**Background**

Small ships and cabins with a hot-plate stove need a kettle that boils water for several people and stays put when the floor leans. The product is a traditional copper kettle with a spout, a lid and a handle over the top. It has no electrical parts. The user minds the boil, holds the hot kettle with a cloth and pours with one hand.

**Goals**

- Boil at least 1.5 L in one filling.
- Cover at least 80% of the stove's round plate, 260 mm across, with a base that does not overhang it.
- Stand filled on a 15 degree slope without tipping or spilling.
- Give the hand at least 50 mm of free height under the handle, with the lid on.
- Keep the lid on at any pouring angle, yet release it to one hand with less than 10 N.
- Let no steam blow up at the hand on the handle.
- Open at least 65 mm wide, so that the inside can be wiped, and let a straight 12 mm brush through the spout.

**Constraints**

- Volume: 400 a year.
- Cost to make: at most 110 euros, with all special tooling paid back within the first year.
- Size: at most 300 mm long and 300 mm wide, to sit between the stove's rails, and 250 mm high, to go under a shelf.
- Empty mass: at most 1.2 kg.
- The handle and its fixings carry 100 N, over three times the filled weight, without a lasting bend.
- The spout's tip takes a sideways push of 20 N without leaking.
- Everything that touches the water is lead-free and suits drinking water at 100 °C. No bare copper lies under water.

**Design reasoning**

**What the stove and the sea ask for**

The plate and the 80% rule put the base between 233 and 260 mm. I take 250 mm, which covers 92% of the plate. The slope is then no danger to standing. At 15 degrees the centre of gravity would have to lie over 400 mm up before the kettle tipped, and the whole kettle must stay under 250 mm. Spilling is the harder half of that target, and it shapes the body.

**A cone instead of a drum**

A drum 242 mm across holds 1.8 L at a depth of only 39 mm. On the slope its water climbs 32 mm at the wall, and it needs a separate top with one more joint to come down to a lid of handy size. A cone does both in one sheet. It narrows from 242 mm at the foot to an 81 mm neck over 91 mm of height, at 48.5 degrees, and holds about 2.0 L when full. At 1.8 L the surface is only some 62 mm in radius, so the slope lifts it 17 mm at the wall. The neck leaves 76 mm clear at its narrowest, between the handle's rivet heads, enough for wiping.

**Sheet, seams and solder**

Forming dies for the cone and its fittings would have to be paid back by 400 kettles, which would weigh on the cost of each. So the kettle is made from flat blanks, cut by laser and rolled, and from spun discs.

The cone is 0.6 mm half-hard copper. The base and neck are 0.8 mm, because they carry the water and the handle. With 1.0 mm in cone and base, the kettle would gain about 0.3 kg and pass the 1.2 kg limit.

Brazing would give stronger joints, but its heat softens hard copper and melts the tin lining that keeps the water off it. I use lead-free soft solder and let folds, flanges and rivets carry the load. The base's edge closes over the cone's flange. The cone's top is hammered out into a bead at the neck's foot. The side seams of cone and neck are 3 mm laps opposite the spout. Their corners are notched, so only one thickness runs into each fold.

**A floor that must not rock**

Water standing up to the spout's lip is about 128 mm deep and presses on the floor with 58 N. Held only at its edge, a flat 0.8 mm floor would sag roughly 0.7 mm, and once heat or a knock bulges it downward, the kettle rocks on its belly. The floor is therefore dished up by 1.5 mm and stands on a flat ring at its edge.

**A steep spout with a saddle**

A spout that leaves the cone low down and leans out at 45 degrees reaches lip height more than 200 mm from the kettle's axis. That makes the kettle some 340 mm long, and 300 mm is allowed. So the spout is a straight tapered tube, only 18.5 degrees off vertical, with its tip 16.5 mm across. Overall length is 268 mm, and a straight brush goes through.

Such a tube stands about 113 mm free of the cone, and a knock at its tip would work on the solder at its root. A second piece, a round-backed saddle, fills the angle between cone and tube and braces it near mid-length. It is open to both, so it also widens the passage. The top of the outlet, 67 mm above the stove, is the mark to fill to: 1.8 L. Both spout pieces are soft 0.6 mm copper, since their roots are flanged inside the cone after fitting.

**One hand on a fixed loop**

A hinged bail falls against the hot cone and needs a second hand to tip the kettle. A fixed loop in the plane of the spout does not. It is riveted to the neck's upright wall, where the lift loads the rivets in shear. On the thin sloping cone it would pull at the sheet.

Four 2.5 mm copper rivets share 100 N, so each bears 25 N in shear, or 5.1 MPa. The shoulders also pry at them, which the load test must cover. Two on each tab keep the kettle from swinging about the line between the tabs.

The loop is 1.2 mm half-hard brass strip with a rib and a rolled hem along each edge. In 0.8 mm strip, I estimate that 100 N would put 100 to 150 MPa on the annealed knees, where soft brass may yield from about 100 MPa. The thicker strip, with a slightly deeper rib, raises the section modulus from 9 to 17 mm³, which brings this down to 53 to 80 MPa. A flat strip of equal stiffness would be about 2.5 mm thick and weigh half as much again. Ribs and hems are rolled while the strip is straight. The knees are annealed and then bent.

**A lid that grips and breathes**

The lid is a spun copper disc closed over a brass skirt that enters the neck. A plain push fit would depend on how round each hand-made neck is. Instead the skirt has 0.5 mm of play, and three tongues cut in it press on the bore. Each is a strip 5 mm wide and 0.5 mm thick, pressed in about 0.24 mm at 11 mm from its root, which gives about 3 N. With friction of 0.25 the three hold 2.3 N, and the 79 g lid weighs 0.77 N.

A hole in the lid would blow steam at the hand, so steam leaves sideways under the lid's edge. With only 0.5 mm of height there, and slots only beside the tongues, I estimate that a 2 kW boil would lift the water in the spout by 30 mm, more than the slope leaves free. The lid therefore stands on three ears, 1.5 mm above the neck's rim, and its skirt has six gaps 25 mm wide, three of them round the tongues. Together they open about 200 mm². The boil makes 1.5 L of steam a second. With a flow factor of 0.6 it leaves at 12 m/s and needs some 45 Pa, which lifts the water by 5 mm. The rim is rolled over a 2 mm copper wire.

**Knob and bought parts**

The knob is turned from free-cutting brass. That alloy contains lead, so it stays outside the lid. Its M3 screw and nut reach the steam side and are lead-free brass. Screw, nut and rivets are stock items.

**Order of assembly**

1. Form and tin the pieces. Roll the neck's rim over its wire.
2. Push the cone up into the neck, hammer its top into the bead and solder.
3. Fit the saddle, then the tube. Flange both roots from inside while the bottom is open, and solder them in one heat.
4. Spring the handle over the neck, dress its tabs, rivet and seal.
5. Close the base's edge over the cone's flange and solder.
6. Turn out the three ears on the lid's edge, and close it over its skirt, so that they point down. Fit the knob, and set the tongues to their own neck.
7. Wash, test for leaks and polish. Engrave the warning on the lid by laser. Bring the lid in from the side, under the loop.

**Check against the brief**

- Capacity: met, 1.8 L at the mark.
- Plate cover: met, 92%, and the base does not overhang.
- Slope: to be tested on the boil. At the mark, the spout's lip keeps about 25 mm above the tilted water, and only 20 mm once heating has swelled it by 4%. Leaning toward the spout, the outlet is covered, and I estimate that a 2 kW boil lifts the water by 5 mm, which leaves 15 mm.
- Hand room: met, 59 mm from the knob to the loop's hems.
- Lid: to be tested. It should stay on wet, and lift under 10 N while friction stays below about 1.
- Steam: to be tested. The lid has no opening toward the hand, but as drawn two of the skirt's gaps face the handle's shoulders, which may turn steam upward. If they do, the lid, which can be set at any turn, needs a key that keeps the gaps clear of the handle.
- Opening and brush: met, 76 mm and about 14 mm clear.
- Size: met, 268 x 250 x 225 mm.
- Mass: not shown yet. The drawn metal weighs about 1.09 kg, which leaves 0.1 kg to the limit of 1.2 kg. Solder, tin and the sheet's tolerance must be added up against that.
- Handle, 100 N: to be tested. I estimate 53 to 80 MPa at the annealed knees, where soft brass may yield from about 100 MPa. This leaves out the knees' tight bend, which raises the stress at the ribs and may use up the margin. It has to be worked out before release, and the knees given a wider radius if need be.
- Spout push: to be tested. The tube's wall bears only about 5 MPa above the saddle, but the solder needs proof.
- Water contact: met, filled to the mark. Copper under water is tinned and the solder is lead-free; the bare rivet heads in the neck lie above the water.
- Cost: not costed. Die-free forming, stock fasteners and thin sheet serve it, but metal, parts, hours and a 400th of the special tooling have still to be summed against 110 euros.

Some weak spots stay open. The solder melts near 227 °C, so the kettle must never boil dry. The hollow floor leaves an air gap over a solid plate, which slows heating. Handle and knob get hot. Filled above the mark, the kettle has less to spare: a full cone's water swells some 16 mm up the neck as it heats, which leaves 19 mm of the 35 mm to the spout's lip, and I estimate that 2 kW takes 5 mm of that. Filled into the neck, it will spit at a hard boil. That can scald, and the wide way out for steam does not cure it. The lid therefore bears a warning, engraved beside the knob: "Danger of scalding. Fill no higher than the spout's opening inside." Whether this, and a user who minds the boil, are enough against scalding and boiling dry is still to be asked of the buyer. Before release, the lid has to be tried at 2 kW, with a full cone on the level and at the mark on the slope.

design.py (build123d, millimetres) builds the pieces and their assembly, and ends with product, the parts list, where each made piece names the folder of its shop programs. Its other words: bodies: what moves as one, the first standing still; joins: how the copies of a body hold; joints: a tree, each at 0 in the pose drawn; holds_by: the pair that keeps a setting, or hand, or load; loose: taken away before the rest moves; flexible: thin and springy; stops: copies that meet at the end of a range; order: each copy with the way it comes from, and how far; show: about six seconds of the product at work; set: formed after fitting; bends: pressed aside as the other moves; carries: the load of its use; yearly: how many are made in a year; spec: the ratings, loads, sizes and flows of such a product.

FILE: design.py
"""Conical copper kettle: seamed and soldered sheet, a riveted brass handle and a push-in lid that vents at its edge."""
from math import acos, cos, degrees, radians, sin, tan

from build123d import *


# Sheet and seams; unless said, a bend's radius holds at mid-sheet
T = 0.6  # copper Cu-DHP: the cone half-hard, R240, the spout soft, R220
BASE_T, NECK_T, LID_T = 0.8, 0.8, 0.8  # half-hard copper, thicker to carry water, handle and knob
STRAP_T, SKIRT_T = 1.2, 0.5  # brass: the handle half-hard, H02, the lid's skirt as hard from spinning
LAP, GAP = 3, 0.1  # overlap and play of a soldered joint
SEAM_W, NECK_SEAM_W = 2.5, 3  # the grooves of the side seams; the solder that runs over the joints is left off

# Base and cone
BASE_D, BASE_FOLD = 250, 2.5
DISH, DISH_ANGLE, DISH_R = 1.5, 1.5, 100  # the floor is dished up, so that it stands on its rim, hot or full
FOOT_D, SLOPE = 242, 48.5
SEAM_ENDS = (0.01, 0.99)  # where the cone's lap ends, as shares of its wall
STAGGER = 3  # the cone's butts lie beside the neck's, so that each is backed by the other piece

# Neck
NECK_D, NECK_H = 81, 44
BEAD_R, CREASE_R = 2, 1.1
SPIGOT_END = 1  # the cone's spigot lines the bead and ends this far above it
WIRE_D, WIRE_ARC, CURL_ANGLE = 2, 359, 300  # the wire in the rolled rim

# Spout
ELBOW = (112.5, 0, 68)  # where the axes of its two pieces cross
ELBOW_D, TIP_D, SPOUT_L = 24, 16.5, 69
SPOUT_LEAN, TIP_RISE, TIP_R = 18.5, 14, 30
SPOUT_SEAM = 18  # degrees round the tube
SPOUT_LAP = 24  # degrees
DUCT_R, DUCT_RISE, SPLAY = 11.5, 15, 4  # the lower spout: inside of its back, its slope, its cheeks' spread
ROOT_W, ROOT_R, OUTLET_PLAY = 4, 0.5, 0.5  # the spout's flange inside the cone, its inner radius, the play that it covers
WINDOW, SADDLE, MITRE_R = (-5, 0), (-1, 4.5), 5  # corners (x, z) of the opening between its pieces, and of the lap round it

# Handle; the loop is measured on its inner face
TAB_Z, TAB_L, KNEE_R = 109, 19, 5
SHOULDER_L, SHOULDER_RISE, CORNER_R = 17, 20, 16
SIDE_L, BOW_ANGLE = 2, 172
BAND_ANGLE = 9.5  # across the strap, from its middle: band, step, rib, hem
STEP_R, STEP_ANGLE = 1.3, 63
RIB_R, RIB_ANGLE = 3.6, 93
HEM_R, HEM_ANGLE = 1.3, 260
RIVET_Z, RIVET_SPREAD, RIVET_HEAD_D, RIVET_HEAD_H = 119, 6.5, 4.4, 1.5
RIVET_D, RIVET_GRIP, RIVET_HOLE_D = 2.5, 2.1, 2.7

# Lid
LID_D, CROWN = 86.5, 0.8
RING_D, RING_W, RING_DEPTH, RING_R = 70, 7, 1.5, 2
LID_FOLD = 1.2
SKIRT_H, SKIRT_LAND, SKIRT_PLAY = 16.5, 6, 0.5  # parallel only at the top; the play is on the diameter
SKIRT_TAPER, SKIRT_R = 3, 1.5  # drawn in toward its foot, so that it cannot wedge
TONGUES, TONGUE_W, TONGUE_L, TONGUE_SLOT = 3, 5, 13, 10  # springs cut in the skirt, which keep the lid on in pouring
TONGUE_PRESS, TONGUE_LEAD = 0.25, 1.5  # how far they stand beyond the bore, and their tips are turned in
VENT_GAP, PIP_R = 1.5, 1  # the lid stands on a round ear at each tongue, and steam leaves sideways under its edge
LID_LIFT = 45  # clear of the neck, still under the handle

# Knob
KNOB_H, BALL_D, BALL_Z = 20, 15, 13.5
KNOB_FOOT_D, WAIST_D, WAIST_R = 12, 9, 1
SCREW_HEAD_D, SLOT_W, SINK_D = 5.5, 0.8, 6.3  # ISO 2009 M3, flush in an ISO 15065 countersink
SCREW_D, SCREW_L, SCREW_HOLE_D = 3, 25, 3.2  # its shank and clearance hole
NUT_AF, NUT_H = 5.5, 2.4  # ISO 4032 M3

FLANGE_R = BASE_D / 2 - BASE_T - T / 2
WALL_R, LIP_R = (NECK_D - NECK_T) / 2, (T + NECK_T) / 2 + GAP
SLANT = (FOOT_D / 2 - WALL_R) / cos(radians(SLOPE))
CONE_H = SLANT * sin(radians(SLOPE))
NECK_Z = BASE_T + T + GAP + CONE_H
CREASE = degrees(acos(CREASE_R / (BEAD_R + CREASE_R)))
NECK_LAP = (2 * BEAD_R + 2 * CREASE_R + SPIGOT_END, RIVET_Z - 2 * RIVET_D - NECK_Z)  # between spigot and rivets
WIRE_R, WIRE_Z = (NECK_D + WIRE_D) / 2, NECK_H - NECK_T - WIRE_D / 2
LID_Z = NECK_Z + NECK_H + VENT_GAP
SKIRT_D, SKIRT_FLANGE_R = NECK_D - 2 * NECK_T - SKIRT_PLAY, LID_D / 2 - LID_T - SKIRT_T / 2
KNOB_Z = LID_Z + 2 * LID_T + SKIRT_T + CROWN
TAPER = (ELBOW_D - TIP_D) / 2 / SPOUT_L
MITRE = (90 - SPOUT_LEAN - DUCT_RISE) / 2
SPOUT_AT = Location(ELBOW, (0, SPOUT_LEAN, 0))
DUCT_AT = Location(ELBOW, (0, 90 - DUCT_RISE, 0))
TAB_END = Plane((NECK_D / 2, 0, 0), x_dir=(0, -1, 0), z_dir=(0, 0, 1))


def straight(after, length):
    return PolarLine(after @ 1, length, direction=after % 1)


def bend(after, radius, angle):
    return JernArc(after @ 1, after % 1, radius, angle)


def side_seam(foot, top, t, width, butt=0):
    """The soldered lap opposite the spout, between two points (r, z): one edge is stepped in under the other.

    Beyond them its corners are notched and the edges butt, so that only one thickness runs into the folds.
    """
    start, end = Vector(-foot.X, 0, foot.Y), Vector(-top.X, 0, top.Y)
    across, length = Plane(start, x_dir=(0, 1, 0), z_dir=end - start), (end - start).length
    with BuildSketch(across) as lap:
        Polygon((LAP, 0), (-width, 0), (-width, -t / 2), (0, -1.5 * t - GAP), (LAP, -1.5 * t - GAP), align=None)
    extrude(lap.sketch, length)
    with BuildSketch(across) as groove:
        Polygon((0, t), (-width, t), (-width, t / 2), (0, -t / 2 - GAP), align=None)
    extrude(groove.sketch, length, mode=Mode.SUBTRACT)
    with Locations(across), Locations((-butt, 0, -NECK_H / 2), (-butt, 0, length + NECK_H / 2)):
        Box(GAP, NECK_H, NECK_H, mode=Mode.SUBTRACT)


def cone_room(depth):
    """All that lies deeper than that under the cone's outer face, in its place."""
    with BuildPart() as room, Locations((0, 0, BASE_T + T / 2 + LIP_R - (LIP_R - T / 2 + depth) / cos(radians(SLOPE)))):
        Cone(FOOT_D - WALL_R, WALL_R, 2 * CONE_H, rotation=(0, 0, 180))
    return room.part


def spout_radius(z):
    return ELBOW_D / 2 - TAPER * z


def spout_line(z):
    """Round the upper spout: the wall, and the edge that is stepped in under the other, toward the neck."""
    with BuildLine() as line:
        wall = CenterArc((0, 0), spout_radius(z) - T / 2, 180, SPOUT_SEAM - 360)
        lap = CenterArc((0, 0), wall.radius - T - GAP, 180 + SPOUT_SEAM - degrees(SEAM_W / wall.radius), -SPOUT_LAP)
        Spline(wall @ 1, lap @ 0, tangents=(wall % 1, lap % 0))
    return line.wire()


def duct_line(radius):
    """Across the lower spout: cheek, round back, cheek."""
    with BuildLine() as line:
        back = CenterArc((0, 0), radius, 90 + SPLAY, 180 - 2 * SPLAY)
        PolarLine(back @ 0, SPOUT_L, SPLAY)
        PolarLine(back @ 1, SPOUT_L, -SPLAY)
    return line.wire()


def spout_room(play):
    """The upper spout's taper as a solid, in its place."""
    with BuildPart() as room, Locations(SPOUT_AT):
        Cone(spout_radius(-SPOUT_L) + play, TIP_D / 2 + play, 2 * SPOUT_L)
    return room.part


def duct_room(wall, end=0):
    """The lower spout as a solid, in its place, ending that far behind the upper spout's axis."""
    with BuildPart() as room:
        with BuildSketch(DUCT_AT):
            with BuildLine():
                add(line := duct_line(DUCT_R + wall))
                Line(line @ 0, line @ 1)
            make_face()
        extrude(amount=SPOUT_L, both=True)
        split(bisect_by=Plane(SPOUT_AT * Rot(0, -90, 0)).offset(end))
    return room.part


def mitre_room(corner):
    """All that lies behind and below a corner (x, z) on the upper spout's side, in its place."""
    with BuildPart() as room:
        with BuildSketch(SPOUT_AT * Plane.XZ.location * Pos(*corner)) as side:
            Polygon((0, 0), (-SPOUT_L, SPOUT_L * tan(radians(MITRE))), (-SPOUT_L, -SPOUT_L), (0, -SPOUT_L), align=None)
            fillet(side.vertices().sort_by_distance((0, 0))[0], MITRE_R)
        extrude(amount=ELBOW_D, both=True)
    return room.part


def outlet_room():
    """What is cut out of the cone for the spout, in the body's coordinates."""
    return Pos(0, 0, -BASE_T) * (spout_room(OUTLET_PLAY) + duct_room(T + OUTLET_PLAY))


def rivet_places(above=0):
    """Two on each tab of the handle, square to the neck, measured from the height given."""
    return [Rot(0, 0, end + side * RIVET_SPREAD) * Location((NECK_D / 2 + STRAP_T, 0, RIVET_Z - above), (0, 90, 0))
            for end in (0, 180) for side in (-1, 1)]


def handle_path():
    """The handle's inner face, from the foot of one tab over the bow to the other."""
    with BuildLine() as path:
        tab = Line((NECK_D / 2, 0), (NECK_D / 2, TAB_L))
        shoulder = straight(bend(tab, KNEE_R, SHOULDER_RISE - 90), SHOULDER_L)
        side = straight(bend(shoulder, CORNER_R, 180 - BOW_ANGLE / 2 - SHOULDER_RISE), SIDE_L)
        mirror(about=Plane.YZ)
        bend(side, (side @ 1).X / sin(radians(BOW_ANGLE / 2)), BOW_ANGLE)
    return Plane.XZ * path.wire()


def floor_line():
    """Across the base, from its middle over the dish to the ring that it stands on."""
    with BuildLine() as line:
        dish = JernArc((0, BASE_T / 2 + DISH), (1, 0), DISH / (1 - cos(radians(DISH_ANGLE))) - DISH_R, -DISH_ANGLE)
        Line(bend(dish, DISH_R, DISH_ANGLE) @ 1, (FLANGE_R, BASE_T / 2))
    return line.wire()


def make_base():
    with BuildPart() as base:
        with BuildSketch(Plane.XZ):
            with BuildLine():
                add(floor := floor_line())
                straight(bend(floor, (BASE_T + T) / 2, 180), BASE_FOLD)  # closed over the body's flange
            trace(line_width=BASE_T)
        revolve(axis=Axis.Z)
    return base.part


def body_line():
    """Up the body: the flange in the base's fold, the wall, and the spigot that is swaged into the neck's bead."""
    with BuildLine() as line:
        flange = Line((FLANGE_R, T / 2), (FOOT_D / 2, T / 2))
        wall = straight(bend(flange, LIP_R, -SLOPE), SLANT)
        bead = bend(bend(wall, LIP_R, SLOPE - 180), BEAD_R - LIP_R, 90 + CREASE)
        straight(bend(bead, CREASE_R + LIP_R, -CREASE), SPIGOT_END)
    return line.wire()


def make_body():
    wall = body_line().edges().sort_by(SortBy.LENGTH)[-1]
    with BuildPart() as body:
        with BuildSketch(Plane.XZ):
            trace(body_line(), T)
        revolve(axis=Axis.Z)
        add(outlet_room(), mode=Mode.SUBTRACT)  # a plain hole, whose top is the mark to fill to
        side_seam(*(wall @ u for u in SEAM_ENDS), T, SEAM_W, STAGGER)
    return body.part


def neck_line():
    """Up the neck: the bead at its foot, the wall, and the rim that is rolled over the wire."""
    with BuildLine() as line:
        bead = JernArc((WALL_R, NECK_T / 2), (1, 0), BEAD_R, 90 + CREASE)
        wall = Line(bend(bead, CREASE_R, -CREASE) @ 1, (WALL_R, WIRE_Z))
        bend(wall, (WIRE_D + NECK_T) / 2, -CURL_ANGLE)
    return line.wire()


def make_neck():
    with BuildPart() as neck:
        with BuildSketch(Plane.XZ):
            trace(neck_line(), NECK_T)
        revolve(axis=Axis.Z)
        # Above the lap the bore is plain for rivets and lid, and the handle's tab straps the butt
        side_seam(*(Vector(WALL_R, z) for z in NECK_LAP), NECK_T, NECK_SEAM_W)
        with Locations(rivet_places(NECK_Z)):
            Hole(RIVET_HOLE_D / 2, 2 * RIVET_GRIP)
    return neck.part


def make_rim_wire():
    with BuildPart() as wire:
        with BuildSketch(Plane.XZ), Locations((WIRE_R, 0)):
            Circle(WIRE_D / 2)
        revolve(axis=Axis.Z, revolution_arc=WIRE_ARC)  # its ends meet opposite the neck's seam
    return wire.part


def spout_tube():
    """The upper spout before its root is trimmed and flanged, in its place."""
    with BuildPart() as tube:
        for z in (-SPOUT_L, SPOUT_L + TIP_D / 2):
            with BuildSketch(Plane(SPOUT_AT).offset(z)):
                trace(spout_line(z), T)
        loft(ruled=True)
        with BuildSketch(SPOUT_AT * Location((0, 0, SPOUT_L), (90, 0, SPOUT_LEAN + TIP_RISE))):  # the arched tip
            Rectangle(2 * TIP_D, 2 * TIP_D)
            Circle(TIP_R, align=(Align.CENTER, Align.MAX), mode=Mode.SUBTRACT)
        extrude(amount=TIP_D, both=True, mode=Mode.SUBTRACT)
        add(mitre_room(WINDOW), mode=Mode.SUBTRACT)  # open to the lower spout
    return tube.part


def ease(wall, flange, radius):
    """Rounds a bend of the spout, along the line where the skins of two solids cross."""
    fillet([edge for edge in edges() if all(solid.shell().distance_to(edge @ 0.5) < 0.01 for solid in (wall, flange))], radius)


def make_upper_spout():
    with BuildPart() as spout:
        add(spout_room(ROOT_W) & cone_room(T + GAP))  # the flange inside the cone
        add([spout_room(-T / 2), mitre_room(WINDOW)], mode=Mode.SUBTRACT)
        add(spout_tube())
        add(cone_room(2 * T + GAP), mode=Mode.SUBTRACT)
        ease(spout_room(0), cone_room(T + GAP), ROOT_R)
        ease(spout_room(-T), cone_room(2 * T + GAP), ROOT_R + T)
    return Part([SPOUT_AT.inverse() * spout.solid()])


def make_lower_spout():
    end = GAP - WINDOW[0]  # where the upper spout's flange takes over
    with BuildPart() as spout:
        add([duct_room(T, end - LAP), spout_room(T + GAP) & mitre_room(SADDLE)])  # back and cheeks, and their lap on the upper spout
        add(cone_room(0), mode=Mode.SUBTRACT)
        add([duct_room(T, end), duct_room(T + ROOT_W, end) & cone_room(T + GAP)])  # the flange inside the cone
        add([duct_room(0), spout_room(GAP), cone_room(2 * T + GAP)], mode=Mode.SUBTRACT)
        ease(duct_room(T), cone_room(T + GAP) + spout_room(T + GAP), ROOT_R)
        ease(duct_room(0), cone_room(2 * T + GAP) + spout_room(GAP), ROOT_R + T)
    return Part([DUCT_AT.inverse() * spout.solid()])


def make_handle():
    with BuildPart() as handle:
        with BuildSketch(TAB_END):
            with BuildLine():
                band = JernArc((0, STRAP_T / 2), (1, 0), (NECK_D + STRAP_T) / 2, -BAND_ANGLE)  # curved like the neck
                rib = bend(bend(band, STEP_R, STEP_ANGLE), RIB_R, -RIB_ANGLE)
                bend(rib, HEM_R, -HEM_ANGLE)  # the edge is rolled under; on the tabs it is soldered to the neck
            trace(line_width=STRAP_T)
            mirror(about=Plane.YZ)
        sweep(path=handle_path())
        with Locations(rivet_places(TAB_Z)):
            Hole(RIVET_HOLE_D / 2, RIVET_GRIP)
    return handle.part


def lid_line():
    """Across the lid's top, from the screw hole over the ring groove to the fold."""
    z, r = 1.5 * LID_T + SKIRT_T, RING_D / 2
    return FilletPolyline((SCREW_HOLE_D / 2, z + CROWN), (r - RING_W / 2, z + CROWN), (r, z - RING_DEPTH),
                          (r + RING_W / 2, z), (SKIRT_FLANGE_R, z), radius=RING_R)


def make_lid_top():
    with BuildPart() as lid:
        with BuildSketch(Plane.XZ):
            with BuildLine():
                straight(bend(lid_line(), (LID_T + SKIRT_T) / 2, -180), LID_FOLD)  # closed under the skirt's flange
            trace(line_width=LID_T)
        revolve(axis=Axis.Z)
        with Locations((0, 0, PIP_R - VENT_GAP)), PolarLocations(WIRE_R, TONGUES):  # ears on the fold's edge, turned down
            Cylinder(PIP_R, LID_T, rotation=(0, 90, 0))
    return lid.part


def skirt_line(knee=SKIRT_LAND, out=0, taper=SKIRT_TAPER):
    """Up the lid's skirt or one of its tongues: the turned-in foot, the taper, the knee, the flange."""
    r, foot = (SKIRT_D - SKIRT_T) / 2, 1.5 * SKIRT_T - SKIRT_H
    with BuildLine() as line:
        FilletPolyline((r + out - taper - SKIRT_R, foot), (r + out - taper, foot), (r + out, SKIRT_T - knee),
                       (r, SKIRT_T / 2), (SKIRT_FLANGE_R, SKIRT_T / 2), radius=SKIRT_R)
    return line.wire()


def make_lid_skirt():
    with BuildPart() as tongues:
        with BuildSketch(Plane.XZ):
            trace(skirt_line(TONGUE_L, SKIRT_PLAY / 2 + TONGUE_PRESS, TONGUE_LEAD), SKIRT_T)
        revolve(axis=Axis.Z)
        with PolarLocations(SKIRT_D / 2, TONGUES):
            Box(SKIRT_H, TONGUE_W, 2 * SKIRT_H, mode=Mode.INTERSECT)
    with BuildPart() as skirt:
        with BuildSketch(Plane.XZ):
            trace(skirt_line(), SKIRT_T)
        revolve(axis=Axis.Z)
        # Steam passes the skirt beside the tongues and through as many gaps between them
        with Locations((0, 0, -SKIRT_R - SKIRT_H / 2)), PolarLocations(SKIRT_D / 2, 2 * TONGUES):
            Box(SKIRT_H, TONGUE_W + 2 * TONGUE_SLOT, SKIRT_H, mode=Mode.SUBTRACT)
        add(tongues)
    return skirt.part


def knob_line():
    """The knob's side, from the flat on its top over ball and waist to its foot."""
    top = (((BALL_D / 2) ** 2 - (KNOB_H - BALL_Z) ** 2) ** 0.5, KNOB_H)
    waist = (WAIST_D / 2, BALL_Z - (BALL_D**2 - WAIST_D**2) ** 0.5 / 2)
    with BuildLine() as line:
        ThreePointArc(top, (BALL_D / 2, BALL_Z), waist)
        Line(waist, (KNOB_FOOT_D / 2, 0))
        fillet(line.vertices().sort_by(Axis.Y)[1], WAIST_R)
    return line.wire()


def make_knob():
    with BuildPart() as knob:
        with BuildSketch(Plane.XZ):
            with BuildLine():
                add(side := knob_line())
                foot, *_, top = side.vertices().sort_by(Axis.Y)
                Polyline(foot, (0, 0), (0, KNOB_H), top)
            make_face()
        revolve(axis=Axis.Z)
        with Locations((0, 0, KNOB_H)):
            CounterSinkHole(SCREW_HOLE_D / 2, SINK_D / 2, counter_sink_angle=90)
    return knob.part


def make_knob_screw():
    head_h, land = (SINK_D - SCREW_D) / 2, (SINK_D - SCREW_HEAD_D) / 2
    with BuildPart() as screw:
        with BuildSketch(Plane.XZ):
            Polygon((0, 0), (0, -SCREW_L), (SCREW_D / 2, -SCREW_L), (SCREW_D / 2, -head_h),
                    (SCREW_HEAD_D / 2, -land), (SCREW_HEAD_D / 2, 0), align=None)
        revolve(axis=Axis.Z)
        Box(SLOT_W, SINK_D, 2 * SLOT_W, mode=Mode.SUBTRACT)
    return screw.part


def make_knob_nut():
    with BuildPart() as nut:
        with BuildSketch():
            RegularPolygon(NUT_AF / 2, 6, major_radius=False)
            Circle(SCREW_D / 2, mode=Mode.SUBTRACT)
        extrude(amount=NUT_H)
    return nut.part


def make_rivet():
    with BuildPart() as rivet:
        with BuildSketch(Plane.XZ):
            with BuildLine():
                dome = TangentArc((0, RIVET_HEAD_H), (RIVET_HEAD_D / 2, 0), tangent=(1, 0))
                Polyline(dome @ 1, (RIVET_D / 2, 0), (RIVET_D / 2, -RIVET_GRIP / 2), (0, -RIVET_GRIP / 2), dome @ 0)
            make_face()
        revolve(axis=Axis.Z)
        mirror(about=Plane.XY.offset(-RIVET_GRIP / 2))
    return rivet.part


if __name__ == "__main__":
    rivet = make_rivet()
    assembly = Compound(children=[
        Location((0, 0, 0)) * make_base(),  # Base-1
        Location((0, 0, BASE_T)) * make_body(),  # Body-1
        Location((0, 0, NECK_Z)) * make_neck(),  # Neck-1
        Location((0, 0, NECK_Z + WIRE_Z)) * make_rim_wire(),  # Rim wire-1
        SPOUT_AT * make_upper_spout(),  # Upper spout-1
        DUCT_AT * make_lower_spout(),  # Lower spout-1
        Location((0, 0, TAB_Z)) * make_handle(),  # Handle-1
        *[at * rivet for at in rivet_places()],  # Rivet
        Location((0, 0, LID_Z)) * make_lid_top(),  # Lid top-1
        Location((0, 0, LID_Z + LID_T)) * make_lid_skirt(),  # Lid skirt-1
        Location((0, 0, KNOB_Z)) * make_knob(),  # Knob-1
        Location((0, 0, KNOB_Z + KNOB_H)) * make_knob_screw(),  # Knob screw-1
        Location((0, 0, KNOB_Z - LID_T - NUT_H)) * make_knob_nut(),  # Knob nut-1
    ])

product = {
    "name": "Conical copper kettle",
    "yearly": 400,

    "pieces": {
        # Tinned on the water's side
        "Base": {"folder": "base", "material": "copper", "finish": "copper", "set": True},
        # Flange and spigot are turned before fitting, and only the spigot's bead is swaged after it
        "Body": {"folder": "body", "material": "copper", "finish": "copper", "inside": "tin", "set": True},
        # The foot is beaded before fitting, and only the rim rolled after it
        "Neck": {"folder": "neck", "material": "copper", "finish": "copper", "inside": "tin", "set": True},
        "Rim wire": {"folder": "rim_wire", "material": "copper", "finish": "copper"},
        "Upper spout": {"folder": "upper_spout", "material": "copper", "finish": "copper", "inside": "tin", "set": True},
        # Its mitre is flared before fitting; the root is flanged and the lap dressed down after it
        "Lower spout": {"folder": "lower_spout", "material": "copper", "finish": "copper", "inside": "tin", "set": True},
        # Ribbed and hemmed while straight, annealed at the knees, then bent; only the tabs are dressed after fitting
        "Handle": {"folder": "handle", "material": "brass C260", "finish": "brass", "set": True},
        # Tinned underneath; the warning on top is engraved after polishing
        "Lid top": {"folder": "lid_top", "material": "copper", "finish": "copper", "set": True},
        # Its tongues spring, and are set to their own neck once the top is seamed on
        "Lid skirt": {"folder": "lid_skirt", "material": "brass C260", "finish": "tin", "flexible": True, "set": True},
        "Knob": {"folder": "knob", "material": "brass C360", "finish": "brass"},  # bare metal: it gets hot and needs a cloth
        "Rivet": {"bought": "round-head copper rivet DIN 660 2.5x6", "material": "copper", "finish": "copper", "grams": 0.4, "set": True},
        "Knob screw": {"bought": "slotted countersunk screw ISO 2009 M3x25, lead-free brass", "material": "brass", "finish": "brass",
                       "grams": 1.4, "threads": [{"male": True, "d": SCREW_D, "pitch": 0.5, "from": [0, 0, -2], "to": [0, 0, -SCREW_L]}]},
        "Knob nut": {"bought": "hexagon nut ISO 4032 M3, lead-free brass", "material": "brass", "finish": "brass", "grams": 0.4,
                     "threads": [{"male": False, "d": SCREW_D, "pitch": 0.5, "from": [0, 0, 0], "to": [0, 0, NUT_H]}]},
    },
    "bodies": {"kettle": ["Body-1"], "lid": ["Lid top-1", "Lid skirt-1", "Knob-1", "Knob screw-1", "Knob nut-1"]},

    "joins": [  # lead-free soft solder seals folds and rivets, steadies the handle's tabs, fills the spout's laps and locks the nut
        # The side seams of body, neck and upper spout are soldered too, each within its one piece
        ["Neck-1", "Rim wire-1", "crimp"],
        ["Body-1", "Neck-1", "crimp"],
        ["Body-1", "Neck-1", "solder"],
        ["Base-1", "Body-1", "crimp"],
        ["Base-1", "Body-1", "solder"],
        ["Lower spout-1", "Upper spout-1", "solder"],
        ["Lower spout-1", "Body-1", "solder"],
        ["Upper spout-1", "Body-1", "solder"],
        ["Handle-1", "Neck-1", "solder"],
        *[[f"Rivet-{n}", "Neck-1", "solder"] for n in (1, 2, 3, 4)],
        ["Lid top-1", "Lid skirt-1", "crimp"],
        ["Knob nut-1", "Lid top-1", "solder"],
        ["Knob nut-1", "Knob screw-1", "solder"],
    ],
    "joints": [{"name": "lid", "type": "turn-slide", "on": "kettle", "moves": "lid", "at": [0, 0, LID_Z], "axis": [0, 0, 1],
                "range": [0, LID_LIFT], "holds_by": ["Lid skirt-1", "Neck-1"],
                "loose": True}],  # guided only until its skirt is out, then taken away sideways
    "bends": [["Lid skirt-1", "Neck-1"]],
    "stops": [{"joint": "lid.slide", "at": 0, "between": ["Lid top-1", "Neck-1"]}],
    "order": [
        {"put": ["Rim wire-1"]},
        {"put": ["Neck-1"], "from": [0, 0, -1], "travel": 20},  # then its rim is rolled over the wire and sized for the lid
        {"put": ["Body-1"], "from": [0, 0, -1], "travel": 20},  # then its spigot is swaged into the bead
        {"put": ["Lower spout-1"], "from": Plane(DUCT_AT).z_dir, "travel": 20},  # then its root is flanged inside the cone
        # Its root is then flanged too, the lap is dressed down on it, and both pieces are soldered in one heat
        {"put": ["Upper spout-1"], "path": [[2.5, 0, 7], [30, 0, 10]]},
        {"put": ["Handle-1"], "from": [0, -1, 0], "travel": 70},  # sprung over the neck, then its tabs are dressed down
        {"put": ["Rivet-1", "Rivet-2"], "from": [-1, 0, 0], "travel": 10},
        {"put": ["Rivet-3", "Rivet-4"], "from": [1, 0, 0], "travel": 10},
        {"put": ["Base-1"], "from": [0, 0, -1], "travel": 20},  # then its edge is closed over the flange
        {"group": "lid", "steps": [
            {"put": ["Lid skirt-1"]},
            {"put": ["Lid top-1"], "from": [0, 0, 1], "travel": 10},  # then its edge is closed under the flange
            {"put": ["Knob-1"], "from": [0, 0, 1], "travel": 10},
            {"put": ["Knob screw-1"], "from": [0, 0, 1], "travel": 30},
            {"put": ["Knob nut-1"], "from": [0, 0, -1], "travel": 20}]},
        {"put": ["@lid"], "path": [[0, 0, LID_LIFT], [0, -100, 0]]},  # from the side, under the handle
    ],
    "show": [{"move": {"lid.slide": LID_LIFT}, "seconds": 2}, {"move": {"lid.turn": 90}, "seconds": 1.5},
             {"move": {"lid.slide": 0, "lid.turn": 0}, "seconds": 2.5}],
    "carries": [{"on": ["Base-1"], "newtons": 58}],  # the water's pressure on the whole floor, when it stands at the spout's tip
    "spec": {
        "size": [268, BASE_D, 225], "grams": 1095,
        "loads": [{"on": "Handle-1", "newtons": 100, "way": [0, 0, 1], "at": [0, 0, 222]}],
        "flows": [{"of": "water", "bar": 0, "in": [0, 0, LID_Z - SKIRT_H / 2],
                   "out": (SPOUT_AT * Pos(0, 0, SPOUT_L - TIP_D / 2)).position, "bore": 12}],
    },
}
